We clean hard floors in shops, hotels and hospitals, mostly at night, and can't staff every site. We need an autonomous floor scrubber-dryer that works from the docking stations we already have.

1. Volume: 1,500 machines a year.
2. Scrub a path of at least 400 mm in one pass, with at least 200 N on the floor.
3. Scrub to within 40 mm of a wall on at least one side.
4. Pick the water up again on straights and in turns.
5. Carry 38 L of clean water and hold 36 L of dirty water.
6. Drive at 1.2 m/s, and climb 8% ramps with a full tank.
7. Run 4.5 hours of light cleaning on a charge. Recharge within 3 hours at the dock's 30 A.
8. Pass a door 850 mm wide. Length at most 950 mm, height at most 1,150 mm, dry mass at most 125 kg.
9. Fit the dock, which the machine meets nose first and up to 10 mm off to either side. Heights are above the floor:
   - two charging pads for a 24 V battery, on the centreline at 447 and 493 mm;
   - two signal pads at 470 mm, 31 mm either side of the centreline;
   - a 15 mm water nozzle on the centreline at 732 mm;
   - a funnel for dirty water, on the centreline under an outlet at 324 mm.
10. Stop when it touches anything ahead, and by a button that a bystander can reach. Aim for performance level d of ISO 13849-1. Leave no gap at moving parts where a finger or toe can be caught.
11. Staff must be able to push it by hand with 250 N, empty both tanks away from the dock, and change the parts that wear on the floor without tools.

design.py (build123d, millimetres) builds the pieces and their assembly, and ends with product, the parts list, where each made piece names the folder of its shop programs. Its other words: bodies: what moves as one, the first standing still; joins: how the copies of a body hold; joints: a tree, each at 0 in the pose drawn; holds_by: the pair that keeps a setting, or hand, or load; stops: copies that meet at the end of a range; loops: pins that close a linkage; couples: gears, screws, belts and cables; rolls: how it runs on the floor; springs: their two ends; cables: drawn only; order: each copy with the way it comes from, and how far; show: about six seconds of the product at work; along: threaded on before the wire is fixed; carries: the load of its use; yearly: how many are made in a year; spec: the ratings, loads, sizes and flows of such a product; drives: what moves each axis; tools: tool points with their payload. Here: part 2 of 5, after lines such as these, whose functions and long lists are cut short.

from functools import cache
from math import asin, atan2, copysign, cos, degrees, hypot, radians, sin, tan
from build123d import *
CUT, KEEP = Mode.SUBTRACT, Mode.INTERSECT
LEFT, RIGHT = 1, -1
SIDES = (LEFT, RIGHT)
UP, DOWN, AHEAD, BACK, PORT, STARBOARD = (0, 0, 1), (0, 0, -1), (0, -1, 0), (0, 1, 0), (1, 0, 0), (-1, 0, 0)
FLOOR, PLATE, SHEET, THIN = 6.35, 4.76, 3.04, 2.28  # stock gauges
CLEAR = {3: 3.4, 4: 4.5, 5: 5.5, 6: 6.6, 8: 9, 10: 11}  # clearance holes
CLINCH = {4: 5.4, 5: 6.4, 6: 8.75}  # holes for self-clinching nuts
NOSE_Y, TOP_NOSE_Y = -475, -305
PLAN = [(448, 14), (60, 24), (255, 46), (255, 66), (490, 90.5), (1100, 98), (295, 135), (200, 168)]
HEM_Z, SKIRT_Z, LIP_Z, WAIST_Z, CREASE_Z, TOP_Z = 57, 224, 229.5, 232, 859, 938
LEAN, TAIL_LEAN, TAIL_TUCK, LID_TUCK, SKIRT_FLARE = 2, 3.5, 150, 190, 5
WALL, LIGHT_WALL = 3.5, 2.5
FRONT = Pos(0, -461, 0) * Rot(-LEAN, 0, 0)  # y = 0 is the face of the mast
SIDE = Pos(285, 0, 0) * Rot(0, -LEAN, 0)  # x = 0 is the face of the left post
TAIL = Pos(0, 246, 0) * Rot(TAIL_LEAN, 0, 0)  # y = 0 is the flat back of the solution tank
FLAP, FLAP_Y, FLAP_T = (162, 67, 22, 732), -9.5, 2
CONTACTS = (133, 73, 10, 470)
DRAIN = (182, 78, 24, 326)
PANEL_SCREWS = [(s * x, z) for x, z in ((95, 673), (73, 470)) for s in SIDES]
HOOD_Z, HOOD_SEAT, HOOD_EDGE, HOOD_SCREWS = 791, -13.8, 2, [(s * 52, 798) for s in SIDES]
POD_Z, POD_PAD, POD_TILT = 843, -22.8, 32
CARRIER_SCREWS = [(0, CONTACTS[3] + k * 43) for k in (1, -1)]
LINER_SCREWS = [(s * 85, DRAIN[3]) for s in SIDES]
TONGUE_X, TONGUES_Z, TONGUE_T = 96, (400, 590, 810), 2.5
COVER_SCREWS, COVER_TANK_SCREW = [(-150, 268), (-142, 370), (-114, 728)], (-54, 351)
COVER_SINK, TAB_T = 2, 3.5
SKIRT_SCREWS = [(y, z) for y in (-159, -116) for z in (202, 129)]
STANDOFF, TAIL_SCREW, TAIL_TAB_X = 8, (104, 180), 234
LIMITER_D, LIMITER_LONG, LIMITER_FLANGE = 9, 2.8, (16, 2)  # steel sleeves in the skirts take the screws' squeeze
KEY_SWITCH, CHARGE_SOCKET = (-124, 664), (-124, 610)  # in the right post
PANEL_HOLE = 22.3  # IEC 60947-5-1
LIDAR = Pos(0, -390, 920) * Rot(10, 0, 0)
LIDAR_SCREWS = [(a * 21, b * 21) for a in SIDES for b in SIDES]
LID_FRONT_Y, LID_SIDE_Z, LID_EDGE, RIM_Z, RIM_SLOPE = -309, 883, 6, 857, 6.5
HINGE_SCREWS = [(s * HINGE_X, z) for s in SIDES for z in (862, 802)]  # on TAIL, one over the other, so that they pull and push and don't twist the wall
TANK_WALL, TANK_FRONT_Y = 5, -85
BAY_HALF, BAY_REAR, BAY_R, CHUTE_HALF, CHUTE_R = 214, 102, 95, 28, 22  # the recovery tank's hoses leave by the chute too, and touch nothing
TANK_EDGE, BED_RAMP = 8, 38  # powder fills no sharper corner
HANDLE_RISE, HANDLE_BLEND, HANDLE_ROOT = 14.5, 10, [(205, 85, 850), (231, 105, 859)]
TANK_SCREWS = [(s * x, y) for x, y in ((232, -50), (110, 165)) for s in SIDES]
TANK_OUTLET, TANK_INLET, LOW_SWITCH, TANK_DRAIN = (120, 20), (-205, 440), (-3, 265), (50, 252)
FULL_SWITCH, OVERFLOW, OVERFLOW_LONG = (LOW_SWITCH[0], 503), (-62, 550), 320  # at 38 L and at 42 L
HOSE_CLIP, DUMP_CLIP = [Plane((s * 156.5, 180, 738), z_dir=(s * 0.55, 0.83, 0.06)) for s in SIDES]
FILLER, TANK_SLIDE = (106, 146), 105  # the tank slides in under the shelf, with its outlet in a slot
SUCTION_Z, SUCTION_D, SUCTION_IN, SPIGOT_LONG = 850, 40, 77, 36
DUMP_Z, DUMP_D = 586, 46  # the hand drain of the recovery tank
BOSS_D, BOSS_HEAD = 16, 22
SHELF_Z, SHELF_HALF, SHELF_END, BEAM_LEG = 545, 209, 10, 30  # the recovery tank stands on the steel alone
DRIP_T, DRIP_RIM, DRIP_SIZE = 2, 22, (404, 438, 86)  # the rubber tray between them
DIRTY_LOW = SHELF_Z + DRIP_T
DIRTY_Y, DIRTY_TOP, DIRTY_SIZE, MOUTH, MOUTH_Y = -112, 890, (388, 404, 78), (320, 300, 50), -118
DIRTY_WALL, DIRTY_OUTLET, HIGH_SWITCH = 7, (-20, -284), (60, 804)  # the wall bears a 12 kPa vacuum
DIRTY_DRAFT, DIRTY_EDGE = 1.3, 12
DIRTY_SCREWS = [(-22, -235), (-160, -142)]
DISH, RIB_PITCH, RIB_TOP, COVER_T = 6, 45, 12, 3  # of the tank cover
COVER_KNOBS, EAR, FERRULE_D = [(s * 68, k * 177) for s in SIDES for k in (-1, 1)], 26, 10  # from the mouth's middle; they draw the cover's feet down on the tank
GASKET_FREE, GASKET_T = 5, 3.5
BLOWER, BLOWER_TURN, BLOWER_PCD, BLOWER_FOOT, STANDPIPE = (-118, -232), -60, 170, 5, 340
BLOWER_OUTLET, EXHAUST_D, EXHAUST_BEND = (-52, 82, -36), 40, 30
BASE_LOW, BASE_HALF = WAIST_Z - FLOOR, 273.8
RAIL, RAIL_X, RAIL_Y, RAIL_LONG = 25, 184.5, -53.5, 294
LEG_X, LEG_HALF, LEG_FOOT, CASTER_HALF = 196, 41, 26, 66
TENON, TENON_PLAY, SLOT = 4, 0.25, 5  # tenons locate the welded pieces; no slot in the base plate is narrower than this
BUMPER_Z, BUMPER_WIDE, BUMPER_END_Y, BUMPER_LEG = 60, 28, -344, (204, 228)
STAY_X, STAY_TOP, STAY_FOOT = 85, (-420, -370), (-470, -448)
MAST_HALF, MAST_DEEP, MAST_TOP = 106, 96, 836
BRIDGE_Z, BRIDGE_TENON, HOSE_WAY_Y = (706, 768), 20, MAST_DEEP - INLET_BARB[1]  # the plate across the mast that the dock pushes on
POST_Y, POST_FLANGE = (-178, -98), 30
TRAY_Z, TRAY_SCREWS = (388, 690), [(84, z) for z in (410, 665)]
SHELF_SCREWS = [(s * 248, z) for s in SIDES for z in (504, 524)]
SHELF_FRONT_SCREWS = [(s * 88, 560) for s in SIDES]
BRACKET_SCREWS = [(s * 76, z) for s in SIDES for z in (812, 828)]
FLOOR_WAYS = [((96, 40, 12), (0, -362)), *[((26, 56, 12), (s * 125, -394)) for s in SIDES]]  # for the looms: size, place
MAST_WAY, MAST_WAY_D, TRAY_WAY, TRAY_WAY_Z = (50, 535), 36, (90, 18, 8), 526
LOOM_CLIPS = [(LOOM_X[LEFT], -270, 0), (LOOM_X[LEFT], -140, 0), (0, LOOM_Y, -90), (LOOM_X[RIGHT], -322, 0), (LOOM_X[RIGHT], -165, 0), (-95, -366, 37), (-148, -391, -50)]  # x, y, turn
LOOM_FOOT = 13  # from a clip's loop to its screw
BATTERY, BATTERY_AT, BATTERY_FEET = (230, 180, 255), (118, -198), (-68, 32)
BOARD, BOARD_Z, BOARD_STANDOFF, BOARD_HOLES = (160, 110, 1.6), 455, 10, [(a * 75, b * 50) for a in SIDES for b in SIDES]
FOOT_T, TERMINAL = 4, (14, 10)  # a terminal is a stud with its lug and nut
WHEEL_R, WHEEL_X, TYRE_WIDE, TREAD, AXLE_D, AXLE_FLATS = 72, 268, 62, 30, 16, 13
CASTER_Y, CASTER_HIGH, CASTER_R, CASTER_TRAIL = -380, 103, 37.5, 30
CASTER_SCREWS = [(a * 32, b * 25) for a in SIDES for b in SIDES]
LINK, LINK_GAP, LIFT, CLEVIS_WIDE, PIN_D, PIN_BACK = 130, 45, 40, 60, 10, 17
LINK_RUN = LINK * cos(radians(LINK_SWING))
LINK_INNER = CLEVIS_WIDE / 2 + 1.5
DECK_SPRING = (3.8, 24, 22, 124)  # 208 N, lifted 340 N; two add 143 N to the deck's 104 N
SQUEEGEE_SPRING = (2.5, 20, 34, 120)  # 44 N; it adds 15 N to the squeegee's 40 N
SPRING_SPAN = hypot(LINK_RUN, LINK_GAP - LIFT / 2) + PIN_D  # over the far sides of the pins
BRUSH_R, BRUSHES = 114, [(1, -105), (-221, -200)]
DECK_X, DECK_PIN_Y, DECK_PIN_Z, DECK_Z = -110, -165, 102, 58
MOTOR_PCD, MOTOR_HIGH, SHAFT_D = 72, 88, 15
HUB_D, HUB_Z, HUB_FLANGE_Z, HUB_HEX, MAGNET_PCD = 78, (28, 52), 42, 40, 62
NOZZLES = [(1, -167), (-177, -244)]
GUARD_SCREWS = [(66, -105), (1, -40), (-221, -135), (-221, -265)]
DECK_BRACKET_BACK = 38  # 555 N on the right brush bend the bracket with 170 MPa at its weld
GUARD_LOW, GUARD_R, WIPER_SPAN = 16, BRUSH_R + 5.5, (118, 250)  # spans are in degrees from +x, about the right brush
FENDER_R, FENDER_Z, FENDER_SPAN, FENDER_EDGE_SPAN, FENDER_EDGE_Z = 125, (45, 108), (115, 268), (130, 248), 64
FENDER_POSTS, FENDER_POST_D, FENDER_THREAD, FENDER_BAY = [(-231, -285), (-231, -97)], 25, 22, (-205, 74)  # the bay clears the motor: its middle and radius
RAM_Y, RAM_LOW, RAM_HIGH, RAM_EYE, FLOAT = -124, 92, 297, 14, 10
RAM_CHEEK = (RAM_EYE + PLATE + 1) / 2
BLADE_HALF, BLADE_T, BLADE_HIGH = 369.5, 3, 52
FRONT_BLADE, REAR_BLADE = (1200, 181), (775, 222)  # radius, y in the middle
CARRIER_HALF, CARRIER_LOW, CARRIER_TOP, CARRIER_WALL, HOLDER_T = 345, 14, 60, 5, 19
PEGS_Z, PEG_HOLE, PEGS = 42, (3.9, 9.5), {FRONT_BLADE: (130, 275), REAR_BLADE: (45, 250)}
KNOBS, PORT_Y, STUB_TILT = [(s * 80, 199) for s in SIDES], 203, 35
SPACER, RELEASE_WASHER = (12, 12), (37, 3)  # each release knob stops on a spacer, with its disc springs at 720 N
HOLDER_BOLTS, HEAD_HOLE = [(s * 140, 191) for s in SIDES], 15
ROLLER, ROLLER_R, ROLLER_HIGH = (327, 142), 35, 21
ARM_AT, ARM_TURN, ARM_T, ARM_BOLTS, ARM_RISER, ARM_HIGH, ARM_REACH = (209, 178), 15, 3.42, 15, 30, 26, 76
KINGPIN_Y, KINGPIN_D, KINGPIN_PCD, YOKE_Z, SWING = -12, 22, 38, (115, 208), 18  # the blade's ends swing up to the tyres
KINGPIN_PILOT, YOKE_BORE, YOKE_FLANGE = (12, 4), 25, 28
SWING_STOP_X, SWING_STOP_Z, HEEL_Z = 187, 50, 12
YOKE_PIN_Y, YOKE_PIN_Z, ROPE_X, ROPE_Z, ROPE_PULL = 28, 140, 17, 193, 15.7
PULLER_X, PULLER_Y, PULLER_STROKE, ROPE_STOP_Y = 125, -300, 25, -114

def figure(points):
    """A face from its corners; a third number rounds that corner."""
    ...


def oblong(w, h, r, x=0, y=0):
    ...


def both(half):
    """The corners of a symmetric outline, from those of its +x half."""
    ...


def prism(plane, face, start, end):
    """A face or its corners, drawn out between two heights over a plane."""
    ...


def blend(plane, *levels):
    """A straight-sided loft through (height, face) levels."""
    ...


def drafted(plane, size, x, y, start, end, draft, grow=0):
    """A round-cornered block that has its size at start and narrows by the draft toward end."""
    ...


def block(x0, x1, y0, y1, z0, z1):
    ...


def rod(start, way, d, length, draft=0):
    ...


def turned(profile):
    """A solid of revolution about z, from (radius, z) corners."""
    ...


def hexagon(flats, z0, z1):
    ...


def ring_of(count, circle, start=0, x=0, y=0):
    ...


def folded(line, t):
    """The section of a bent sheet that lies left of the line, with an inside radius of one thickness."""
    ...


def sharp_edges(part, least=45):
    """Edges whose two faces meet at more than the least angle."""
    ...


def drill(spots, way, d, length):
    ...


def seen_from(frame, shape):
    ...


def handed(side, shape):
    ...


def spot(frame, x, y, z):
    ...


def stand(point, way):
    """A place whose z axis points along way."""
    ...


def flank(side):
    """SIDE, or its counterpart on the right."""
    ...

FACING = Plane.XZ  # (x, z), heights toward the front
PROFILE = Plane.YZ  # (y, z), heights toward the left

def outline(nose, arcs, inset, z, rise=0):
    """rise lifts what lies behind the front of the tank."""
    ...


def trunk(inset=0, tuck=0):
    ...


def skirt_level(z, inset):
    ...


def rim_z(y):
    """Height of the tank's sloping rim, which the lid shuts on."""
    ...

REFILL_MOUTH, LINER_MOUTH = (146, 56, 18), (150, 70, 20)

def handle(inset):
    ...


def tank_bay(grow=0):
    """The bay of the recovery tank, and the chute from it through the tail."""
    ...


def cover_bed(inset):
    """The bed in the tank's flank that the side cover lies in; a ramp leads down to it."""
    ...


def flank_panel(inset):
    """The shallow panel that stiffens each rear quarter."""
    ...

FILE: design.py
def solution_block(inset):
    rim = inset / cos(radians(RIM_SLOPE))
    tail = [spot(TAIL, 0, -inset, z) for z in (200, 950)]
    with BuildPart() as whole:
        add(trunk(inset, TAIL_TUCK))
        add(prism(PROFILE, [(TANK_FRONT_Y + inset, WAIST_Z + inset), (300, WAIST_Z + inset), (300, rim_z(300) - rim), (TANK_FRONT_Y + inset, rim_z(TANK_FRONT_Y + inset) - rim)], -320, 320), mode=KEEP)
        add(prism(PROFILE, [*[(p.Y, p.Z) for p in tail], (320, 950), (320, 200)], -320, 320), mode=CUT)
    return whole.part


@cache
def rolling_ball():
    """A ball that rolls round the handle's left root: its middles, and the ways from there to the wall and to the handle."""
    wall, swollen = [part.fillet(TANK_EDGE - inset, sharp_edges(part)) for inset in (0, -HANDLE_BLEND) for part in [solution_block(inset)]]
    track = Wire([edge for edge in sharp_edges(swollen + handle(-HANDLE_BLEND), 3) if edge.center().X > 150])
    points = track.positions([k / 48 for k in range(48)])
    eased = [sum([points[k - j] for j in range(5)], Vector()) / 5 for k in range(48)]
    return [(p, *[part.closest_points(p)[0] - p for part in (wall, handle(0))]) for p in eased]


def blend_ring(share, inset):
    """A line round the root, a share of the way from the wall to the handle. Where the ball turns over the rim it would loop, and is drawn taut."""
    balls = [(p, a.normalized().rotate(Axis((0, 0, 0), a.cross(b)), a.get_angle(b) * share), a.length + (b.length - a.length) * share + inset + 0.3) for p, a, b in rolling_ball()]
    points = [p + way * reach for p, way, reach in balls]
    looped = [k for k, q in enumerate(points) if q.Y > BAY_REAR + 8 and any((q - p).length < reach - 0.4 for p, way, reach in balls)]
    for k in looped * 60:
        points[k] = (points[k - 1] + points[(k + 1) % len(points)]) / 2
    return Wire([Edge.make_spline(points, periodic=True, parameters=list(range(len(points) + 1)))])


def handle_blend(inset):
    """The ball's sweep, closed by two cones that lie within the wall and the handle."""
    rings = [blend_ring(k / 6, inset) for k in range(7)]
    tips = [Vertex(*p) for p in HANDLE_ROOT]
    return Solid(Shell([face for sections in ([tips[0], rings[0]], rings, [rings[-1], tips[1]]) for face in Shell.make_loft(sections).faces()]))


@cache
def solution_body(inset=0):
    with BuildPart() as tank:
        add(solution_block(inset))
        add([tank_bay(inset), *[handed(s, cover_bed(inset)) for s in SIDES]], mode=CUT)
        corners = sharp_edges(tank.part, 50)
        fillet([edge for edge in sharp_edges(tank.part, BED_RAMP + 1) if edge not in corners], TANK_EDGE + 2 - inset)  # the ramps' brows
        fillet(sharp_edges(tank.part, 50), TANK_EDGE - inset)
        add([handed(s, flank_panel(inset)) for s in SIDES], mode=CUT)
        add(handle(inset))
        add([handed(s, handle_blend(inset)) for s in SIDES])
    return tank.part


def front_port(x, z):
    return stand((x, TANK_FRONT_Y, z), AHEAD)


# The places of the threaded bosses and of the ports, which face out of their walls, and each port's hole
FLOOR_BOSSES = [stand((x, y, WAIST_Z), DOWN) for x, y in TANK_SCREWS]
HINGE_BOSSES = [TAIL * stand((x, 0, z), BACK) for x, z in HINGE_SCREWS]
COVER_BOSSES = [*[flank(s) * stand((s * TAB_T, *COVER_TANK_SCREW), (s, 0, 0)) for s in SIDES], Location(HOSE_CLIP), Location(DUMP_CLIP)]
DIRTY_BOSSES = [*[stand((x, y, DIRTY_LOW), DOWN) for x, y in DIRTY_SCREWS], *[Pos(x, MOUTH_Y + y, DIRTY_TOP) for x, y in COVER_KNOBS]]
SOLUTION_PORTS = {
    "outlet": (stand((*TANK_OUTLET, WAIST_Z), DOWN), 16),
    "inlet": (front_port(*TANK_INLET), 22),
    "low": (front_port(*LOW_SWITCH), 22),
    "full": (front_port(*FULL_SWITCH), 22),
    "drain": (TAIL * stand((TANK_DRAIN[0], 0, TANK_DRAIN[1]), BACK), 22),
    "overflow": (TAIL * stand((OVERFLOW[0], 0, OVERFLOW[1]), BACK) * Rot(0, 0, 83.5), 22),
    "filler": (Pos(*FILLER, rim_z(FILLER[1])) * Rot(RIM_SLOPE, 0, 0), 48),
}


def tank_holes(bosses, ports):
    """Place, diameter and depth; a boss's hole is countersunk for its head."""
    return [*[(place, BOSS_D, 10, BOSS_HEAD) for place in bosses], *[(place, d, 10) for place, d in ports.values()]]


def solution_holes():
    return tank_holes(FLOOR_BOSSES + HINGE_BOSSES + COVER_BOSSES, SOLUTION_PORTS)


def bores(holes):
    cutters = [place * rod((0, 0, 3), DOWN, d, depth + 3) for place, d, depth, *sink in holes]
    return cutters + [place * turned([(0, -head / 2), (head / 2 + 1, 1), (0, 1)]) for place, d, depth, *sink in holes for head in sink]


def make_solution_tank():
    with BuildPart() as tank:
        add(solution_body())
        add(solution_body(TANK_WALL), mode=CUT)
        add(bores(solution_holes()), mode=CUT)
    return tank.part


def recovery_body(inset=0):
    with BuildPart() as tank:
        add(drafted(Plane.XY, DIRTY_SIZE, 0, DIRTY_Y, DIRTY_LOW + inset, DIRTY_TOP - inset, -DIRTY_DRAFT, -inset * (1 - tan(radians(DIRTY_DRAFT)))))
        fillet(tank.edges().group_by(Axis.Z)[0] + tank.edges().group_by(Axis.Z)[-1], DIRTY_EDGE - inset)
    return tank.part


def recovery_wall(z):
    """Half the length of the recovery tank at a height."""
    return DIRTY_SIZE[1] / 2 + (z - DIRTY_LOW) * tan(radians(DIRTY_DRAFT))


DIRTY_PORTS = {
    "dock": (stand((*DIRTY_OUTLET, DIRTY_LOW), DOWN), 28),
    "standpipe": (stand((*BLOWER, DIRTY_LOW), DOWN), SUCTION_D),
    **{name: (stand((0, DIRTY_Y + recovery_wall(z), z), BACK) * Rot(-DIRTY_DRAFT, 0, 0), 44) for name, z in (("suction", SUCTION_Z), ("dump", DUMP_Z))},
    "high": (stand((HIGH_SWITCH[0], DIRTY_Y - recovery_wall(HIGH_SWITCH[1]), HIGH_SWITCH[1]), AHEAD) * Rot(DIRTY_DRAFT, 0, 0), 22),
}
PORTS = {name: place for name, (place, d) in {**SOLUTION_PORTS, **DIRTY_PORTS}.items()}


def recovery_holes():
    return tank_holes(DIRTY_BOSSES, DIRTY_PORTS)


def make_recovery_tank():
    with BuildPart() as tank:
        add(recovery_body())
        add(recovery_body(DIRTY_WALL), mode=CUT)
        with BuildSketch(Plane.XY.offset(DIRTY_TOP)):
            with Locations((0, MOUTH_Y)):
                RectangleRounded(*MOUTH)
        extrude(amount=-DIRTY_WALL - 1, mode=CUT)
        add(bores(recovery_holes()), mode=CUT)
    return tank.part


def drip_pan(grow=0):
    """Its rim stands outside the whole of the recovery tank."""
    pan = drafted(Plane.XY, DRIP_SIZE, 0, DIRTY_Y, DIRTY_LOW - grow, SHELF_Z + DRIP_RIM, -2, grow)
    return pan.fillet(2 + grow, pan.edges().group_by(Axis.Z)[0])


def make_drip_tray():
    """It is open at the rear, over the solution tank's ledge. Its holes are a little too small for the pipes, and the tank's bosses press on it round the screws."""
    with BuildPart() as tray:
        add(drip_pan(DRIP_T))
        add(drip_pan(), mode=CUT)
        split(bisect_by=Plane((0, SHELF_END, DIRTY_LOW), z_dir=(0, 1, 0.03)), keep=Keep.BOTTOM)
        for spots, d in (([BLOWER], SUCTION_D - 1), ([DIRTY_OUTLET], 35), (DIRTY_SCREWS, CLEAR[6])):
            drill([(x, y, SHELF_Z) for x, y in spots], UP, d, DRIP_T)
    return tray.part


def cover_dish(grow=0):
    """The sunken middle of the tank cover."""
    w, h, r = MOUTH
    return drafted(Plane.XY, (w - 9, h - 9, r - 4), 0, 0, 3 - grow / 2, -DISH - grow, 4, grow)


def make_tank_cover():
    w, h, r = MOUTH
    with BuildPart() as cover:
        with BuildSketch():
            RectangleRounded(w + 30, h + 30, r + 15)
            with Locations([(x, y - copysign(EAR / 2, y)) for x, y in COVER_KNOBS]):
                SlotCenterToCenter(EAR, EAR, rotation=90)
        extrude(amount=COVER_T)
        add([rod((x, y, 0), DOWN, FERRULE_D + 5, GASKET_T, 3) for x, y in COVER_KNOBS])
        drill([(x, y, COVER_T) for x, y in COVER_KNOBS], DOWN, FERRULE_D, COVER_T + GASKET_T)
        add(cover_dish(3))
        add(cover_dish(), mode=CUT)
        # ribs, against the vacuum and to lift it by
        for turn, span in ((0, h), (90, w)):
            for k in range(-2, 3):
                rib = [(k * RIB_PITCH + x, z) for x, z in both([(1.2, -DISH - 1), (0.9, RIB_TOP)])]
                ends = both([(span / 2 - 5.5, -DISH - 1), (span / 2 - 2, 2), (span / 2 - 22, RIB_TOP + 1)])
                add(Rot(0, 0, turn) * (prism(FACING, rib, -span / 2, span / 2) & prism(PROFILE, ends, -w, w)))
    return cover.part


def make_cover_gasket():
    w, h, r = MOUTH
    with BuildPart() as gasket:
        with BuildSketch():
            RectangleRounded(w + 28, h + 28, r + 14)
            RectangleRounded(w + 2, h + 2, r + 1, mode=CUT)
        extrude(amount=GASKET_FREE)
    return gasket.part


def make_standpipe():
    with BuildPart() as pipe:
        with BuildSketch():
            Circle(SUCTION_D / 2)
            Circle(SUCTION_D / 2 - 2, mode=CUT)
        extrude(amount=STANDPIPE)
    return pipe.part


# ---------------------------------------------------------------- frame

def under(x, y):
    return Pos(x, y, BASE_LOW) * Rot(0, 180, 0)


# Units that stand on feet: what carries them, place, holes, screw
UNITS = {
    "Battery": ("base", Pos(*BATTERY_AT, WAIST_Z), [(x, -100) for x in BATTERY_FEET], 6),
    "Contactor": ("base", Pos(-222, -222, WAIST_Z), [(0, 32), (0, -32)], 5),
    "Main fuse": ("base", Pos(-160, -330, WAIST_Z), [(42, 0), (-42, 0)], 5),
    "Fuse block": ("base", Pos(-100, -250, WAIST_Z), [(48, 0), (-48, 0)], 5),
    "Squeegee actuator": ("base", under(PULLER_X, PULLER_Y), [(40, -27), (-4, -27), (-22, 95)], 5),
    "Pump": ("base", under(36, -208), [(0, 46), (0, -46)], 5),
    "Solenoid valve": ("base", under(-34, -294), [(0, 26), (0, -26)], 5),
    "Filter": ("base", under(232, -195), [(12, 33), (-12, -33)], 5),
    "Wheel drive": ("mast", FRONT * stand((MAST_HALF, 54, 322), PORT), [(0, 72), (0, -72)], 4),
    "Brush drive": ("mast", FRONT * stand((-MAST_HALF, 54, 322), STARBOARD), [(0, 72), (0, -72)], 4),
    "Safety relay": ("mast", FRONT * stand((-MAST_HALF, 46, 624), STARBOARD), [(0, 50), (0, -50)], 4),
    "Refill elbow": ("bridge", FRONT * stand((0, MAST_DEEP, FLAP[3]), AHEAD), [(0, 27), (0, -27)], 4),
    "Computer": ("tray", FRONT * stand((0, MAST_DEEP, 630), AHEAD), [(a * 82, b * 22) for a in SIDES for b in SIDES], 4),
    "Converter": ("tray", FRONT * stand((-66, MAST_DEEP + THIN, 470), BACK), [(0, 44), (0, -44)], 4),
}
KINGPIN_SCREWS = ring_of(3, KINGPIN_PCD, 90, 0, KINGPIN_Y)
CLIPS = [under(x, y) * Rot(0, 0, turn) for x, y, turn in LOOM_CLIPS]
YOKE_HALF = 23
BLOWER_PLACE, BLOWER_SCREWS = Pos(*BLOWER, SHELF_Z - SHEET) * Rot(0, 0, BLOWER_TURN), ring_of(3, BLOWER_PCD, 80)
EXHAUST = tuple(spot(BLOWER_PLACE * Pos(BLOWER_OUTLET), 0, EXHAUST_BEND, 0))[:2]
RAM = Pos(DECK_X, RAM_Y, RAM_HIGH)
LIFTS = [(DECK_X, DECK_PIN_Y - LINK_RUN, DECK_PIN_Z + LIFT / 2), (0, YOKE_PIN_Y, YOKE_PIN_Z)]  # the lower fixed pin of each


def cheeks(half, t, y0, y1):
    return [(s * (half - t), s * half, y0, y1) for s in SIDES]


def post_tenons(side):
    return [(-28 * side, -14 * side, y, y + k * SHEET) for y, k in zip(POST_Y, (1, -1))]

# What is welded to the base plate: its places, the height of its seam, and the x and y that each of its tenons spans
WELDED = {
    "Wheel leg": ([Pos(s * LEG_X, 0, WHEEL_R) * Rot(0, 0, 90 - 90 * s) for s in SIDES], BASE_LOW - WHEEL_R, [(-38, -18, s * (LEG_HALF - PLATE), s * LEG_HALF) for s in SIDES]),
    "Caster bracket": ([Pos(0, CASTER_Y, CASTER_HIGH)], BASE_LOW - CASTER_HIGH, cheeks(CASTER_HALF, PLATE, -15, 15)),
    "Deck bracket": ([Pos(LIFTS[0]) * Rot(0, 0, 180)], BASE_LOW - LIFTS[0][2], cheeks(CLEVIS_WIDE / 2, SHEET, -4, 22)),
    "Bumper stay": ([Pos(s * STAY_X, 0, 0) for s in SIDES], BASE_LOW, [(-PLATE / 2, PLATE / 2, STAY_TOP[0] + 10, STAY_TOP[1] - 10)]),
    "Tail tab": ([Pos(s * (TAIL_TAB_X - FLOOR / 2), *TAIL_SCREW) for s in SIDES], BASE_LOW - TAIL_SCREW[1], [(-FLOOR / 2, FLOOR / 2, -12, -2)]),
    "Rope stop": ([Pos(PULLER_X, ROPE_STOP_Y, ROPE_Z) * Rot(0, 0, 90)], BASE_LOW - ROPE_Z, [(-FLOOR / 2, FLOOR / 2, -10, 10)]),
    "Hanger": ([RAM * Pos(s * RAM_CHEEK, 0, 0) for s in SIDES], WAIST_Z - RAM_HIGH, [(-PLATE / 2, PLATE / 2, -50, -30)]),
    "Battery bridge": ([UNITS["Battery"][1] * Pos(x, BATTERY[1] / 2 + 7) * Rot(0, 0, 90) for x in BATTERY_FEET], 0, [(-PLATE / 2, PLATE / 2, s * 9, s * 15) for s in SIDES]),
    "Mast": ([FRONT], WAIST_Z, [*cheeks(MAST_HALF, THIN, 14, 28), *[(s * 35, s * 55, 0, THIN) for s in SIDES]]),
    "Left post": ([flank(LEFT)], WAIST_Z, post_tenons(LEFT)),
    "Right post": ([flank(RIGHT)], WAIST_Z, post_tenons(RIGHT)),
}


def tenons(name):
    places, z, spans = WELDED[name]
    return [block(*span, z - TENON, z + TENON) for span in spans]


def slots(name, place):
    """For thin sheet a slot is widened toward the piece's middle, so that its outer side still locates."""
    boxes = [(place * tenon & block(-300, 300, -500, 300, BASE_LOW, WAIST_Z)).bounding_box() for tenon in tenons(name)]
    middle, faces = sum([box.center() for box in boxes], Vector()) / len(boxes), []
    for box in boxes:
        size = [max(long + TENON_PLAY, SLOT) for long in box.size]
        at = [v + copysign((wide - long - TENON_PLAY) / 2, m - v) for v, wide, long, m in zip(box.center(), size, box.size, middle)]
        faces.append(oblong(*size[:2], 0, *at[:2]))
    return faces


def unit_holes(host):
    """They are tapped in plate, and take self-clinching nuts in sheet."""
    return [place * rod((x, y, 0), DOWN, d if host in ("base", "bridge") else CLINCH[d], FLOOR) for on, place, holes, d in UNITS.values() if on == host for x, y in holes]


def make_base_plate():
    with BuildPart() as plate:
        with BuildSketch(Plane.XY.offset(BASE_LOW)):
            add(Face(outline(NOSE_Y, PLAN, 9, 0)))
            add(figure([(-BASE_HALF, -500), (BASE_HALF, -500), (BASE_HALF, 228), (-BASE_HALF, 228)]), mode=KEEP)
            add(oblong(76, 46, 3, DECK_X - 17, RAM_Y), mode=CUT)  # for the deck's actuator
            add([oblong(130, 90, 25, 0, 140), oblong(90, 110, 25, -95, 40)], mode=CUT)  # to save weight
            add([oblong(*size, *at) for size, at in FLOOR_WAYS], mode=CUT)
            add([slot for name in WELDED for place in WELDED[name][0] for slot in slots(name, place)], mode=CUT)
            with Locations((0, KINGPIN_Y)):
                Circle((KINGPIN_PILOT[0] + TENON_PLAY) / 2, mode=CUT)
            with Locations(EXHAUST):
                Circle(EXHAUST_D / 2 + 2, mode=CUT)
            with Locations((TANK_OUTLET[0], TANK_OUTLET[1] + TANK_SLIDE / 2)):
                SlotCenterToCenter(TANK_SLIDE, 32, rotation=90, mode=CUT)
            with Locations(FENDER_POSTS):
                Circle(CLEAR[10] / 2, mode=CUT)
            with Locations(TANK_SCREWS):
                Circle(CLEAR[6] / 2, mode=CUT)
            with Locations([*KINGPIN_SCREWS, *[tuple(spot(clip, LOOM_FOOT, 0, 0))[:2] for clip in CLIPS]]):
                Circle(2.5, mode=CUT)
        extrude(amount=FLOOR)
        add(unit_holes("base"), mode=CUT)
    return plate.part


def box_tube(length):
    with BuildPart() as tube:
        with BuildSketch():
            RectangleRounded(RAIL, RAIL, 4)
            RectangleRounded(RAIL - 4, RAIL - 4, 2, mode=CUT)
        extrude(amount=length / 2, both=True)
    return tube.part


def make_side_rail():
    return box_tube(RAIL_LONG)


def make_cross_rail():
    return box_tube(2 * RAIL_X + RAIL)


def make_wheel_leg():
    """A channel; the axle is its origin, and +x points at the wheel."""
    high, half = BASE_LOW - WHEEL_R, LEG_HALF
    with BuildPart() as leg:
        add(prism(Plane.XY, folded([(-45, -half), (PLATE, -half), (PLATE, half), (-45, half)], PLATE), -LEG_FOOT, high))
        add(prism(FACING, [(10, -LEG_FOOT), (-24, -LEG_FOOT), (-45, high - 40), (-45, high), (10, high)], -50, 50), mode=KEEP)
        add(tenons("Wheel leg"))
        with BuildSketch(PROFILE):
            Circle(AXLE_D / 2 + 0.15)
            Rectangle(AXLE_FLATS + 0.25, 20, mode=KEEP)
        extrude(amount=PLATE, mode=CUT)
    return leg.part


def make_caster_bracket():
    high = BASE_LOW - CASTER_HIGH
    with BuildPart() as bracket:
        add(prism(FACING, folded([(-CASTER_HALF, high), (-CASTER_HALF, 0), (CASTER_HALF, 0), (CASTER_HALF, high)], PLATE), -40, 40))
        add(tenons("Caster bracket"))
        drill([(x, y, 0) for x, y in CASTER_SCREWS], UP, CLEAR[6], PLATE)
    return bracket.part


def lug(corners, t, hole=None, welded=None):
    with BuildPart() as part:
        with BuildSketch(PROFILE):
            add(figure(corners))
            if hole:
                add(hole, mode=CUT)
        extrude(amount=t / 2, both=True)
        if welded:
            add(tenons(welded))
    return part.part


def disc(d, x=0, y=0):
    return Face(Wire.make_circle(d / 2, Plane((x, y, 0))))


def make_tail_tab():
    return lug([(-12, -12, 6), (12, -12, 6), (12, BASE_LOW - TAIL_SCREW[1]), (-12, BASE_LOW - TAIL_SCREW[1])], FLOOR, disc(6), "Tail tab")


def make_rope_stop():
    return lug([(-12, -12, 6), (12, -12, 6), (22, BASE_LOW - ROPE_Z - TENON), (22, BASE_LOW - ROPE_Z), (-22, BASE_LOW - ROPE_Z), (-22, BASE_LOW - ROPE_Z - TENON)], FLOOR, disc(6), "Rope stop")


def make_swing_stop():
    """It stands back from a wheel leg; the squeegee's carrier meets its tip just short of the tyre. Its heel stops the machine from rearing."""
    r, y = FRONT_BLADE
    face = r - BLADE_T / 2 - CARRIER_WALL - 0.8 + 1.4 * (SWING_STOP_Z - CARRIER_LOW) / (CARRIER_TOP - CARRIER_LOW)
    middle = spot(Pos(0, KINGPIN_Y) * Rot(0, 0, -SWING), 0, y - r - KINGPIN_Y, 0)
    root, tip = LEG_HALF, round(middle.Y + (face ** 2 - (SWING_STOP_X + PLATE / 2 - middle.X) ** 2) ** 0.5 - 0.1, 1)
    foot, heel = WHEEL_R - LEG_FOOT - SWING_STOP_Z, HEEL_Z - SWING_STOP_Z
    return lug([(root, foot), (root - PLATE, foot), (root - PLATE, foot - 8), (tip - 25, heel, 20), (tip - 3, heel, 3), (tip - 3, -6), (tip, 0), (tip, 24, 6), (root, 70)], PLATE)


def stay_tenon(grow=0):
    return block(-PLATE / 2 - grow, PLATE / 2 + grow, STAY_FOOT[0] + 5 - grow, STAY_FOOT[1] - 5 + grow, BUMPER_Z + 1 - 10 * grow, BUMPER_Z + 10)


def make_bumper_stay():
    """It passes behind the skirt's pocket, and carries the middle of the bumper bar."""
    (front, rear), (toe, heel), z = STAY_TOP, STAY_FOOT, BUMPER_Z + PLATE
    with BuildPart() as stay:
        add(lug([(toe, z), (heel, z), (-408, 84, 20), (rear, BASE_LOW - TENON), (rear, BASE_LOW), (front, BASE_LOW), (-438, 94, 8), (toe, 80, 4)], PLATE, welded="Bumper stay"))
        add(stay_tenon())
    return stay.part


def make_bumper_bar():
    """A horseshoe behind the safety edge; its ends are bent up to the side rails."""
    (near, far), top, root = BUMPER_LEG, BASE_LOW - RAIL, BUMPER_END_Y - 16
    rims = [Face(skirt_level(BUMPER_Z + PLATE, WALL + 0.6 + wide).translate((0, 0, -BUMPER_Z - PLATE))) for wide in (0, BUMPER_WIDE)]
    leg = prism(PROFILE, folded([(root - 6, BUMPER_Z), (BUMPER_END_Y, BUMPER_Z), (BUMPER_END_Y, top)], PLATE), 0, 300)
    leg &= prism(FACING, [(near, 0), (far, 0), (far, 85), (RAIL_X + 9, top), (RAIL_X - 9, top), (near, 85)], 0, 500)
    with BuildPart() as bar:
        with BuildSketch(Plane.XY.offset(BUMPER_Z)):
            add(rims[0])
            add([rims[1], oblong(700, 700, 0, 0, root + 350)], mode=CUT)
        extrude(amount=PLATE)
        add([handed(side, leg) for side in SIDES])
        add([place * stay_tenon(TENON_PLAY / 2) for place in WELDED["Bumper stay"][0]], mode=CUT)
    return bar.part


def make_battery_bridge():
    """A rear foot of the battery slides under it."""
    return lug(both([(9, FOOT_T + 0.6), (9, 0), (19, 0), (19, 13, 5)]), PLATE, welded="Battery bridge")


def make_hanger():
    """One of two gallows that the deck's actuator hangs from."""
    foot = WAIST_Z - RAM_HIGH
    return lug([(-56, foot), (-24, foot), (-24, -10, 3), (12, -10, 10), (12, 12, 10), (-50, 12, 15)], PLATE, disc(6.3), "Hanger")


def clevis(low, high, pin, web=PIN_BACK):
    """A channel for two link pins, which lie on y = 0; its web is behind them."""
    half, back = CLEVIS_WIDE / 2, web + SHEET
    with BuildPart() as part:
        add(prism(Plane.XY, folded([(half, -14), (half, back), (-half, back), (-half, -14)], SHEET), low, high))
        drill([(-half, 0, pin), (-half, 0, pin + LINK_GAP)], PORT, PIN_D + 0.25, CLEVIS_WIDE)
    return part.part


def make_deck_bracket():
    with BuildPart() as bracket:
        add([clevis(-14, BASE_LOW - LIFTS[0][2], 0, DECK_BRACKET_BACK), *tenons("Deck bracket")])
    return bracket.part


TONGUE_SCREWS = [(s * TONGUE_X, z) for s in SIDES for z in TONGUES_Z]
MAST_NUTS = PANEL_SCREWS + LINER_SCREWS + CARRIER_SCREWS + TONGUE_SCREWS


def bridge_tenons(grow=0):
    z, half = sum(BRIDGE_Z) / 2, BRIDGE_TENON / 2 + grow
    return [block(s * (MAST_HALF - THIN - grow), s * MAST_HALF, MAST_DEEP - 1, MAST_DEEP + TENON + 10 * grow, z - half, z + half) for s in SIDES]


def make_mast_bridge():
    """On FRONT. The wheels' whole 555 N on the dock's coupling bend it with 115 MPa."""
    low, high = BRIDGE_Z
    with BuildPart() as bridge:
        add(prism(FACING, both([(MAST_HALF, high), (MAST_HALF, low), (22, low, 6), (12, low - 8, 6)]), -MAST_DEEP, -MAST_DEEP - PLATE))
        add([*bridge_tenons(TENON_PLAY / 2), *[seen_from(FRONT, hole) for hole in unit_holes("bridge")]], mode=CUT)
    return bridge.part


def make_mast():
    """On FRONT. Its flanges close the bay of the boards, which are reached and taken out through its windows."""
    w, h, r = LINER_MOUTH
    with BuildPart() as mast:
        add(prism(Plane.XY, folded([(-MAST_HALF, MAST_DEEP), (-MAST_HALF, 0), (MAST_HALF, 0), (MAST_HALF, MAST_DEEP)], THIN), 220, MAST_TOP))
        add(seen_from(FRONT, block(-200, 200, -500, -300, 200, WAIST_Z)), mode=CUT)
        add([*tenons("Mast"), *bridge_tenons()])
        add(prism(PROFILE, [(28, 900), (28, BRIDGE_Z[1], 10), (120, BRIDGE_Z[1]), (120, 900)], -120, 120), mode=CUT)
        with BuildSketch(FACING):
            add([oblong(w + 6, h + 6, r + 3, 0, DRAIN[3]), oblong(REFILL_MOUTH[0] + 7, REFILL_MOUTH[1] + 7, 21, 0, FLAP[3]), oblong(112, 62, 8, 0, CONTACTS[3])])
            add(figure(both([(20, 526, 6), (20, 510, 6), (64, 510, 4), (64, 494, 6), (86, 494, 8), (86, 686, 8)])))
            add(figure(both([(86, 374, 8), (86, 430, 8), (20, 430, 6), (20, 414, 6)])))
            add([disc(16, 0, HOOD_Z + 2), *[disc(CLINCH[4], x, z) for x, z in MAST_NUTS], *[disc(CLEAR[4], x, z) for x, z in BRACKET_SCREWS]])
        extrude(amount=-THIN, mode=CUT)
        drill([(-MAST_HALF, y, z) for y, z in TRAY_SCREWS], PORT, CLEAR[4], 2 * MAST_HALF)
        drill([(-MAST_HALF, *MAST_WAY)], PORT, MAST_WAY_D, 2 * MAST_HALF)
        drill([(-MAST_HALF, HOSE_WAY_Y, FLAP[3])], PORT, MAST_WAY_D, THIN)
        add([seen_from(FRONT, hole) for hole in unit_holes("mast")], mode=CUT)
    return mast.part


def make_post(side=LEFT):
    """On SIDE. A channel over the base plate, with a tongue up to the side shell and one down to the skirts."""
    front, rear = POST_Y
    with BuildPart() as post:
        add(prism(Plane.XY, folded([(-POST_FLANGE, front), (0, front), (0, rear), (-POST_FLANGE, rear)], SHEET), 220, 690))
        add(seen_from(SIDE, block(200, 320, -200, 0, 200, WAIST_Z)), mode=CUT)
        add(tenons("Left post"))
        add(prism(PROFILE, oblong(rear - front - 14, 628, 6, (front + rear) / 2, 428), -SHEET, 0))
        drill([(0, y, z) for y, z in COVER_SCREWS], STARBOARD, CLINCH[4], SHEET)
        drill([(0, y, z) for y, z in SKIRT_SCREWS], STARBOARD, CLINCH[6], SHEET)
        add([seen_from(SIDE, rod((x, rear, z), AHEAD, CLINCH[6], SHEET)) for x, z in SHELF_SCREWS if x > 0], mode=CUT)
        if side == RIGHT:
            drill([(0, *KEY_SWITCH), (0, *CHARGE_SOCKET)], STARBOARD, PANEL_HOLE, SHEET)
    return handed(side, post.part)


def make_board_tray():
    """On FRONT; the back wall of the mast."""
    half, back = MAST_HALF - THIN - 0.2, MAST_DEEP + THIN
    with BuildPart() as tray:
        add(prism(Plane.XY, folded([(half, back - 24), (half, back), (-half, back), (-half, back - 24)], THIN), *TRAY_Z))
        drill([(-MAST_HALF, y, z) for y, z in TRAY_SCREWS], PORT, CLINCH[4], 2 * MAST_HALF)
        drill([(x, MAST_DEEP, z) for x, z in SHELF_FRONT_SCREWS], BACK, CLINCH[5], THIN)
        drill([(x, MAST_DEEP, BOARD_Z + z) for x, z in BOARD_HOLES], BACK, 4.2, THIN)
        add(prism(FACING, oblong(*TRAY_WAY, 0, TRAY_WAY_Z), -MAST_DEEP, -back), mode=CUT)
        add([seen_from(FRONT, hole) for hole in unit_holes("tray")], mode=CUT)
    return tray.part


def make_shelf():
    """Its lip is screwed to the board tray; its sides are bent up, and carry its end out over the solution tank's ledge."""
    low, flat, sides_from = SHELF_Z - SHEET, SHELF_HALF - 2 * SHEET, -240
    lip = [spot(FRONT, 0, MAST_DEEP + THIN, z) for z in (548, 574)]
    front = lip[0].Y - (lip[0].Z - low) * tan(radians(LEAN))
    with BuildPart() as shelf:
        add(prism(PROFILE, folded([(lip[1].Y, lip[1].Z), (front, low), (sides_from, low)], SHEET), -SHELF_HALF, SHELF_HALF))
        add(prism(Plane.XY, both([(100, -360), (100, -331), (165, -326, 30), (flat - 2, -270, 30), (flat - 2, sides_from)]), 400, 600), mode=KEEP)
        add(prism(FACING, folded([(-SHELF_HALF, SHELF_Z + DRIP_RIM), (-SHELF_HALF, low), (SHELF_HALF, low), (SHELF_HALF, SHELF_Z + DRIP_RIM)], SHEET), -sides_from, -SHELF_END))
        add([FRONT * rod((x, MAST_DEEP, z), BACK, CLEAR[5], 8) for x, z in SHELF_FRONT_SCREWS], mode=CUT)
        drill([(*BLOWER, low), (*DIRTY_OUTLET, low)], UP, 46, SHEET)
        drill([(x, y, low) for x, y in DIRTY_SCREWS], UP, CLEAR[6], SHEET)
        drill([spot(BLOWER_PLACE, x, y, 0) for x, y in BLOWER_SCREWS], UP, 5, SHEET)
    return shelf.part


def make_shelf_beam():
    """An angle under the shelf, from post to post."""
    rear, top = POST_Y[1], SHELF_Z - SHEET
    with BuildPart() as beam:
        add(prism(PROFILE, folded([(rear - BEAM_LEG, top - SHEET), (rear, top - SHEET), (rear, 494)], SHEET), 2 * SHEET - SHELF_HALF, SHELF_HALF - 2 * SHEET))
        add(prism(FACING, both([(258, 532, 5), (258, 494, 5), (100, 494), (60, 478, 10)]), -rear, -rear - SHEET))
        drill([(FULL_SWITCH[0], rear, FULL_SWITCH[1])], BACK, 32, SHEET)
        drill([(x, rear, z) for x, z in SHELF_SCREWS], BACK, CLEAR[6], SHEET)
    return beam.part


def make_lidar_bracket():
    foot, top = spot(FRONT, 0, THIN + PLATE, 803), spot(LIDAR, 0, 44, -SHEET - PLATE)
    rise, lean = tan(radians(LIDAR.orientation.X)), tan(radians(LEAN))
    z = (top.Z + (foot.Y - foot.Z * lean - top.Y) * rise) / (1 - lean * rise)
    with BuildPart() as bracket:
        add(prism(PROFILE, folded([(foot.Y, foot.Z), (foot.Y + (z - foot.Z) * lean, z), (top.Y, top.Z)], PLATE), -88, 88))
        add(FRONT * prism(FACING, both([(88, 790), (88, 838, 6), (42, 838, 12), (42, 980)]), 20, -150), mode=KEEP)
        add([FRONT * rod((x, 0, h), BACK, d, 8) for x, h, d in [*[(*p, 4) for p in BRACKET_SCREWS], (0, POD_Z + 4, 14)]], mode=CUT)
        add([LIDAR * rod((x, y, 0), DOWN, d, 8) for x, y, d in [*[(*p, CLEAR[4]) for p in LIDAR_SCREWS], (0, 0, 20)]], mode=CUT)
    return bracket.part


# ---------------------------------------------------------------- lifts

def make_link():
    """Its pins lie on the y axis, and its web is on top."""
    outer, top = LINK_INNER + SHEET, 12 + 2 * SHEET
    with BuildPart() as link:
        add(prism(FACING, folded([(outer, -12), (outer, top), (-outer, top), (-outer, -12)], SHEET), -24, 24 - LINK))
        for side in SIDES:
            with BuildSketch(PROFILE.offset(side * LINK_INNER)):
                with Locations((LINK / 2, -0.5)):
                    SlotCenterToCenter(LINK, 23)
            extrude(amount=side * SHEET)
        drill([(-outer, y, 0) for y in (0, LINK)], PORT, PIN_D + 2, 2 * outer)
    return link.part


def fitted(spring):
    return SPRING_SPAN + spring[0]


def tension_spring(spring):
    """Its hooks are drawn as the eyes that the pins pass."""
    wire, d, coils, free = spring
    with BuildPart() as part:
        with BuildSketch():
            Circle(d / 2)
            Circle(d / 2 - wire, mode=CUT)
        extrude(amount=fitted(spring))
        drill([(0, -d / 2, z) for z in ((PIN_D + wire) / 2, fitted(spring) - (PIN_D + wire) / 2)], BACK, PIN_D, d)
    return part.part


def make_spring():
    return tension_spring(DECK_SPRING)


def make_squeegee_spring():
    return tension_spring(SQUEEGEE_SPRING)


def motor_screws():
    return [p for x, y in BRUSHES for p in ring_of(4, MOTOR_PCD, 45, x, y)]


def make_deck_plate():
    (x0, y0), (x1, y1) = BRUSHES
    with BuildPart() as plate:
        with BuildSketch(Plane.XY.offset(DECK_Z)):
            SlotCenterPoint(((x0 + x1) / 2, (y0 + y1) / 2), (x0, y0), 152)
            for spots, d in ((BRUSHES, 40.3), (motor_screws(), CLEAR[6]), (NOZZLES, 8), (GUARD_SCREWS, CLEAR[5])):
                with Locations(spots):
                    Circle(d / 2, mode=CUT)
        extrude(amount=SHEET)
    return plate.part


def swept(section, span):
    """A part of a ring about z, from its (radius, z) corners."""
    return Solid.revolve(Rot(0, 0, span[0]) * (Plane.XZ * figure(section)), span[1] - span[0], Axis.Z)


def make_fender_plate():
    """About the right brush. It roofs the deck up to the skirt, and is open toward the middle of the machine."""
    (x, y), (middle, r) = BRUSHES[1], FENDER_BAY
    with BuildPart() as plate:
        with BuildSketch(Plane.XY.offset(FENDER_Z[1] - PLATE)):
            Circle(FENDER_R + PLATE / 2)
            add([disc(2 * r, middle - x), oblong(200, 300, 0, 110)], mode=CUT)
            with Locations([(u - x, v - y) for u, v in FENDER_POSTS]):
                Circle(4, mode=CUT)  # the posts are plug welded here, and welded round their feet
        extrude(amount=PLATE)
    return plate.part


def make_fender_wall():
    low, high = FENDER_Z[0], FENDER_Z[1] - PLATE
    with BuildPart() as wall:
        add(swept([(FENDER_R, low), (FENDER_R + PLATE, low), (FENDER_R + PLATE, high), (FENDER_R, high)], FENDER_SPAN))
    return wall.part


FENDER_POST_LONG = BASE_LOW - FENDER_Z[1]


def make_fender_post():
    top, deep = FENDER_POST_LONG, FENDER_POST_LONG - FENDER_THREAD
    with BuildPart() as post:
        with BuildSketch(Plane.XZ):
            add(figure([(0, 0), (FENDER_POST_D / 2, 0), (FENDER_POST_D / 2, top), (5, top), (5, deep), (4.25, deep), (4.25, deep - 3.5), (0, deep - 6)]))
        revolve(axis=Axis.Z)
    return post.part


def make_deck_tower():
    return clevis(DECK_Z + SHEET - DECK_PIN_Z, LINK_GAP + 14, 0)


def make_deck_lug():
    """At work the actuator's pin stands in the middle of the slot, so that the deck floats up and down."""
    foot = DECK_Z + SHEET - RAM_LOW
    return lug([(-12, foot), (12, foot), (12, 12, 10), (-12, 12, 10)], PLATE, oblong(6.3, 6.3 + 2 * FLOAT, 3.15, 0, -FLOAT))


def guard_body(inset=0):
    (x0, y0), (x1, y1) = BRUSHES
    high = DECK_Z - GUARD_LOW - inset
    waist = Plane(((x0 + x1) / 2, (y0 + y1) / 2, GUARD_LOW), x_dir=(x0 - x1, y0 - y1, 0), z_dir=UP)
    return drafted(waist, (200, 110, 2), 0, 0, 0, high, 2, -inset).fuse(*[rod((x, y, GUARD_LOW), UP, 2 * (GUARD_R - inset), high, 2) for x, y in BRUSHES])


def make_brush_guard():
    with BuildPart() as guard:
        add(guard_body())
        add(guard_body(LIGHT_WALL), mode=CUT)
        for spots, d in ((BRUSHES, 90), (NOZZLES, 10), (GUARD_SCREWS, CLEAR[5])):
            drill([(x, y, DECK_Z) for x, y in spots], DOWN, d, 4)
    return guard.part


MAGNETS, MAGNET_SEAT, KEYWAY, HUB_LEAD_IN = ring_of(3, MAGNET_PCD, 30), (12.1, 4), (9.8, 5.06), 0.5


def make_brush_hub():
    low, high = HUB_Z
    with BuildPart() as hub:
        with BuildSketch(Plane.XY.offset(HUB_FLANGE_Z)):
            Circle(HUB_D / 2)
        extrude(amount=high - HUB_FLANGE_Z)
        with BuildSketch(Plane.XY.offset(low)):
            RegularPolygon(HUB_HEX / 2, 6, major_radius=False)
        extrude(amount=HUB_FLANGE_Z - low)
        chamfer(hub.edges().group_by(Axis.Z)[0], 1)
        drill([(0, 0, low)], UP, SHAFT_D, high - low)
        chamfer(hub.edges().group_by(Axis.Z)[-1].sort_by(SortBy.RADIUS)[0], HUB_LEAD_IN)
        with BuildSketch(Plane.XY.offset(low)):
            Rectangle(*KEYWAY, align=(Align.MIN, Align.CENTER))  # DIN 6885, 5 D10
        extrude(amount=high - low, mode=CUT)
        drill([(x, y, HUB_FLANGE_Z) for x, y in MAGNETS], UP, *MAGNET_SEAT)
    return hub.part


KINGPIN_END, KINGPIN_FLANGE, KINGPIN_THREAD = YOKE_Z[0] - 1, (50, 6), 17
JOURNAL, COLLAR = KINGPIN_D / 2 - 0.025, 13.5  # radii
KINGPIN = [
    (JOURNAL - 0.8, KINGPIN_END), (JOURNAL, KINGPIN_END + 0.8), (JOURNAL, YOKE_Z[1] + 2.1, 1), (COLLAR - 0.5, YOKE_Z[1] + 2.1), (COLLAR, YOKE_Z[1] + 2.6),
    (COLLAR, BASE_LOW - KINGPIN_FLANGE[1], 1), (KINGPIN_FLANGE[0] / 2 - 0.5, BASE_LOW - KINGPIN_FLANGE[1]), (KINGPIN_FLANGE[0] / 2, BASE_LOW - KINGPIN_FLANGE[1] + 0.5), (KINGPIN_FLANGE[0] / 2, BASE_LOW),
]
PILOT_END = BASE_LOW + KINGPIN_PILOT[1]
SPIGOT = [(KINGPIN_PILOT[0] / 2, BASE_LOW), (KINGPIN_PILOT[0] / 2, PILOT_END - 0.8), (KINGPIN_PILOT[0] / 2 - 0.8, PILOT_END)]


def make_kingpin():
    end, deep = KINGPIN_END, KINGPIN_END + KINGPIN_THREAD
    with BuildPart() as pin:
        with BuildSketch(Plane.XZ):
            add(figure([*KINGPIN, *SPIGOT, (0, PILOT_END), (0, deep + 6), (3.4, deep + 4), (3.4, deep), (4, deep), (4, end + 0.87), (4.5, end)]))
        revolve(axis=Axis.Z)
        drill([(x, y - KINGPIN_Y, BASE_LOW) for x, y in KINGPIN_SCREWS], DOWN, CLEAR[5], KINGPIN_FLANGE[1])
    return pin.part


def make_yoke():
    """The kingpin is its z axis."""
    low, high = YOKE_Z
    pins, web = YOKE_PIN_Y - KINGPIN_Y, YOKE_PIN_Y - KINGPIN_Y - PIN_BACK
    with BuildPart() as yoke:
        add(prism(PROFILE, folded([(-20, low), (web, low), (web, high), (-20, high)], SHEET), -YOKE_HALF, YOKE_HALF))
        add(prism(Plane.XY, both([(17, -20, 15), (YOKE_HALF, 4), (YOKE_HALF, 30)]), low, high), mode=KEEP)
        add(Pos(0, pins, YOKE_PIN_Z) * Rot(0, 0, 180) * clevis(-14, LINK_GAP + 14, 0))
        drill([(0, 0, low)], UP, YOKE_BORE, high - low)
        drill([(ROPE_X, web, ROPE_Z)], AHEAD, CLEAR[6], SHEET)
    return yoke.part


# ---------------------------------------------------------------- squeegee

def blade_y(blade, x, out=0):
    r, y = blade
    return y - r + ((r + out) ** 2 - x * x) ** 0.5


def between_blades(out, half):
    """The plan between the middles of the two blades, widened by out."""
    front, rear = [[(x, blade_y(blade, x, k * out)) for x in (-half, 0, half)] for blade, k in ((FRONT_BLADE, -1), (REAR_BLADE, 1))]
    return Face(Wire([Edge.make_three_point_arc(*front), Edge.make_line(front[2], rear[2]), Edge.make_three_point_arc(*rear[::-1]), Edge.make_line(rear[0], front[0])]))


def arm_place(side):
    return Pos(side * ARM_AT[0], ARM_AT[1], CARRIER_TOP) * Rot(0, 0, -side * ARM_TURN)


def arm_bolts():
    return [tuple(spot(arm_place(s), k * ARM_BOLTS, 0, 0))[:2] for s in SIDES for k in (1, -1)]


def pegs(blade):
    """Where the pegs leave the holder, facing the blade."""
    out = -1 if blade == FRONT_BLADE else 1
    places = []
    for x in [s * x for x in PEGS[blade] for s in SIDES]:
        way = Vector(x, blade_y(blade, x) - blade[1] + blade[0]).normalized() * out
        places.append(Location(Plane(Vector(x, blade_y(blade, x), PEGS_Z) - way * (BLADE_T / 2), z_dir=way)))
    return places

def carrier_casting():
    wall = BLADE_T / 2 + CARRIER_WALL
    with BuildPart() as casting:
        add(blend(Plane.XY, (CARRIER_LOW, between_blades(wall + 0.8, CARRIER_HALF + 0.5)), (CARRIER_TOP, between_blades(wall - 0.6, CARRIER_HALF - 1))))
        chamfer(casting.edges().group_by(Axis.Z)[-1], 2)
        add(carrier_channel(), mode=CUT)
    return casting.part


def carrier_channel():
    """It narrows toward the top, and so pinches the blades against the holder."""
    return blend(Plane.XY, (CARRIER_LOW - 1, between_blades(BLADE_T / 2 + 0.9, 400)), (BLADE_HIGH, between_blades(BLADE_T / 2 - 0.3, 400)))


def carrier_holes():
    return [((0, PORT_Y - 1), 32), *[(p, CLEAR[6]) for p in arm_bolts()], *[(p, 8) for p in KNOBS], *[(p, CLEAR[8]) for p in HOLDER_BOLTS], *[((s * ROLLER[0], ROLLER[1]), 6) for s in SIDES]]


def make_squeegee_carrier():
    with BuildPart() as carrier:
        add(carrier_casting())
        add([rod((*p, CARRIER_TOP), DOWN, d, 9) for p, d in carrier_holes()], mode=CUT)
    return carrier.part


def holder_holes():
    return [((0, PORT_Y - 1), 32), *[(p, HEAD_HOLE) for p in arm_bolts() + KNOBS], *[(p, 8) for p in HOLDER_BOLTS]]


def make_blade_holder():
    """Two knobs draw it into the carrier; with them off, a push on its bolts drops it out with both blades."""
    with BuildPart() as holder:
        add(prism(Plane.XY, between_blades(-BLADE_T / 2, CARRIER_HALF - 3), BLADE_HIGH - HOLDER_T, BLADE_HIGH))
        add([rod((*p, BLADE_HIGH), DOWN, d, HOLDER_T) for p, d in holder_holes()], mode=CUT)
        add(bores([(p, *PEG_HOLE) for blade in PEGS for p in pegs(blade)]), mode=CUT)
    return holder.part


def blade_turn(blade):
    """Half the angle that a blade spans."""
    return degrees(asin(BLADE_HALF / (blade[0] + BLADE_T / 2)))


NOTCHES, NOTCH = (-6, -3, 0, 3, 6), (6, 8)  # degrees along the front blade; width and height


def make_blade(blade):
    r, y = blade
    with BuildPart() as part:
        with BuildSketch(Plane((0, y - r, 0), x_dir=(sin(radians(blade_turn(blade))), cos(radians(blade_turn(blade))), 0), z_dir=(cos(radians(blade_turn(blade))), -sin(radians(blade_turn(blade))), 0))):
            with Locations((r, BLADE_HIGH / 2)):
                Rectangle(BLADE_T, BLADE_HIGH)
        revolve(axis=Axis((0, y - r, 0), UP), revolution_arc=2 * blade_turn(blade))
        add([p * rod((0, 0, -1), UP, 4, 5) for p in pegs(blade)], mode=CUT)
        if blade == FRONT_BLADE:
            add([Pos(0, y - r) * Rot(0, 0, a) * block(-NOTCH[0] / 2, NOTCH[0] / 2, r - 5, r + 5, 0, NOTCH[1]) for a in NOTCHES], mode=CUT)
    return part.part


def make_front_blade():
    return make_blade(FRONT_BLADE)


def make_rear_blade():
    return make_blade(REAR_BLADE)


TOWER_Y, TOWER_Z = YOKE_PIN_Y + LINK_RUN, YOKE_PIN_Z - LIFT / 2


def make_squeegee_mount():
    """Its slots are open to the rear, so that a snagged squeegee pulls off: four faces at 720 N and a friction of 0.2 slip at 580 N."""
    with BuildPart() as plate:
        with BuildSketch(Plane.XY.offset(CARRIER_TOP)):
            add(figure(both([(42, 136, 8), (104, 176, 10), (104, 222, 10), (30, 234, 20)])))
            with Locations((0, PORT_Y - 1)):
                Circle(16, mode=CUT)
            with Locations([(x, y + 20) for x, y in KNOBS]):
                SlotCenterToCenter(40, SPACER[0] + 0.5, rotation=90, mode=CUT)
        extrude(amount=SHEET)
    return plate.part


def make_squeegee_tower():
    return clevis(CARRIER_TOP + SHEET - TOWER_Z, LINK_GAP + 14, 0)


STUB = (38, 1.5, 55)  # diameter, wall and length, for 38 mm suction hose


def make_hose_stub():
    d, wall, length = STUB
    with BuildPart() as stub:
        with BuildSketch(Plane.XY.offset(length)):
            Circle(d / 2)
            Circle(d / 2 - wall, mode=CUT)
        extrude(amount=-length - d)
        split(bisect_by=Plane((0, 0, 0), z_dir=(0, -sin(radians(STUB_TILT)), cos(radians(STUB_TILT)))), keep=Keep.TOP)
    return stub.part


def make_caster_arm():
    with BuildPart() as arm:
        add(prism(PROFILE, folded([(-12, 0), (ARM_RISER, 0), (ARM_RISER, ARM_HIGH), (ARM_REACH + 13, ARM_HIGH)], ARM_T), -25, 25))
        add(prism(Plane.XY, both([(25, -12, 4), (25, 50), (14, ARM_REACH + 13, 12)]), 0, 40), mode=KEEP)
        drill([(k * ARM_BOLTS, 0, 0) for k in (1, -1)], UP, CLEAR[6], ARM_T)
        drill([(0, ARM_REACH, ARM_HIGH)], UP, 8, ARM_T)
    return arm.part


def make_end_roller():
    r, h = ROLLER_R, ROLLER_HIGH
    with BuildPart() as roller:
        with BuildSketch(Plane.XZ):
            add(figure([(6.15, 0.2), (8.9, 0.2), (9.2, 14.6), (15.3, 14.6), (15.5, 11), (r - 3.4, 11), (r - 3.1, 2), (r, 2), (r - 0.4, h, 1), (r - 3.2, h, 1), (r - 3.5, 14), (18.2, 14), (18, 17.6, 0.8), (6.3, 17.6)]))
        revolve(axis=Axis.Z)
    return roller.part


POST_BORE, POST_HIGH = 6.5, 34
ROLLER_POST = [(5.5, 0), (6, 0.5), (6, 18, 0.5), (12, 18), (12, 20), (4.5, 20, 0.5), (4.5, POST_HIGH)]


def make_roller_post():
    with BuildPart() as post:
        with BuildSketch(Plane.XZ):
            add(figure([*ROLLER_POST, (POST_BORE / 2, POST_HIGH), (POST_BORE / 2, 0)]))
        revolve(axis=Axis.Z)
    return post.part


def make_io_board():
    w, h, t = BOARD
    with BuildPart() as board:
        with BuildSketch():
            Rectangle(w, h)
            with Locations(BOARD_HOLES):
                Circle(1.6, mode=CUT)
        extrude(amount=t)
    return board.part


# ---------------------------------------------------------------- bought parts

HEADS = {"ISO7380": {3: (5.7, 1.65), 4: (7.6, 2.2), 5: (9.5, 2.75), 6: (10.5, 3.3), 8: (14, 4.4)}, "ISO4762": {5: (8.5, 5), 6: (10, 6), 8: (13, 8), 10: (16, 10)}, "TAPPING": {2.9: (5.5, 2.4), 4.2: (8, 3.5)}}


@cache
def screw(name):
    kind, size = name.split()
    d, length = map(float, size.lstrip("M").split("x"))
    across, high = HEADS[kind][d]
    r, tip = across / 2, [(0.1 * d, -length), (d / 2, 0.8 * d - length)] if kind == "TAPPING" else [(0.38 * d, -length), (d / 2, 0.12 * d - length)]
    head = [(r, 0.9 * high), (0.9 * r, high)] if kind == "ISO4762" else [(r, (0.55 if kind == "TAPPING" else 0.15) * high), (0.85 * r, 0.7 * high), (0.5 * r, high)]
    return turned([(0, -length), *tip, (d / 2, 0), (r, 0), *head, (0, high)]) - hexagon(d * (0.8 if kind == "ISO4762" else 0.6), 0.45 * high, high)


def ring(bore, outside, z0, z1):
    return turned([(bore / 2, z0), (outside / 2, z0), (outside / 2, z1), (bore / 2, z1)])


def nut(d, flats, high):
    return hexagon(flats, 0, high) - rod((0, 0, 0), UP, d, high)


def lock_nut(d=6):
    flats, high, top = {4: (7, 3.2, 5), 5: (8, 4.7, 6.2), 6: (10, 5.2, 7), 16: (24, 14.8, 19.6)}[d]
    return nut(d, flats, high) + turned([(d / 2, high), (0.47 * flats, high), (0.4 * flats, top), (d / 2, top)])


def clinch_nut(d):
    across, high = {4: (7.9, 2), 5: (8.7, 2), 6: (11, 4)}[d]
    return ring(d, across, 0, high) + ring(d, CLINCH[d], -0.9, 0)


def dowel(d, length):
    return turned([(0, 0), (0.4 * d, 0), (d / 2, 0.1 * d), (d / 2, length - 0.1 * d), (0.4 * d, length), (0, length)])


def e_clip(groove, outside, t):
    return ring(groove, outside, 0, t) - block(-0.42 * groove, 0.42 * groove, 0, outside, 0, t)


def clevis_pin(d, grip, groove, clip):
    r = d / 2 - 0.02
    return turned([(0, 0.3 * d), (0.7 * d, 0.3 * d), (0.7 * d, 0), (r, 0), (r, -grip), (groove / 2, -grip), (groove / 2, -grip - clip - 0.05), (r, -grip - clip - 0.05), (r, -grip - 3), (r - 1, -grip - 4), (0, -grip - 4)])


def bush(bore, outside, flange):
    return turned([(bore / 2 + 0.04, 1), (flange / 2, 1), (flange / 2, 0), (outside / 2 + 0.025, 0), (outside / 2 + 0.025, -3), (bore / 2 + 0.04, -3)])


def limiter():
    """Its flange lies behind the skirt, and its sleeve ends under the screw's washer at z = 0."""
    r, (flange, t) = LIMITER_D / 2 + 0.04, LIMITER_FLANGE
    return turned([(CLEAR[6] / 2, 0), (r - 0.3, 0), (r, -0.3), (r, -LIMITER_LONG), (flange / 2, -LIMITER_LONG), (flange / 2, -LIMITER_LONG - t), (CLEAR[6] / 2, -LIMITER_LONG - t)])


def disc_springs():
    """Five in series, pressed from 8 to the height that the spacer leaves them."""
    pitch, (inner, outer) = (SPACER[1] - SHEET - RELEASE_WASHER[1]) / 5, (6.1, 12.5)
    cone = turned([(inner, pitch - 0.9), (outer - 1, 0), (outer, 0), (outer, 0.9), (inner + 1, pitch), (inner, pitch)])
    return cone.fuse(*[Pos(0, 0, pitch * (k + k % 2)) * Rot(180 * (k % 2), 0, 0) * cone for k in range(1, 5)])
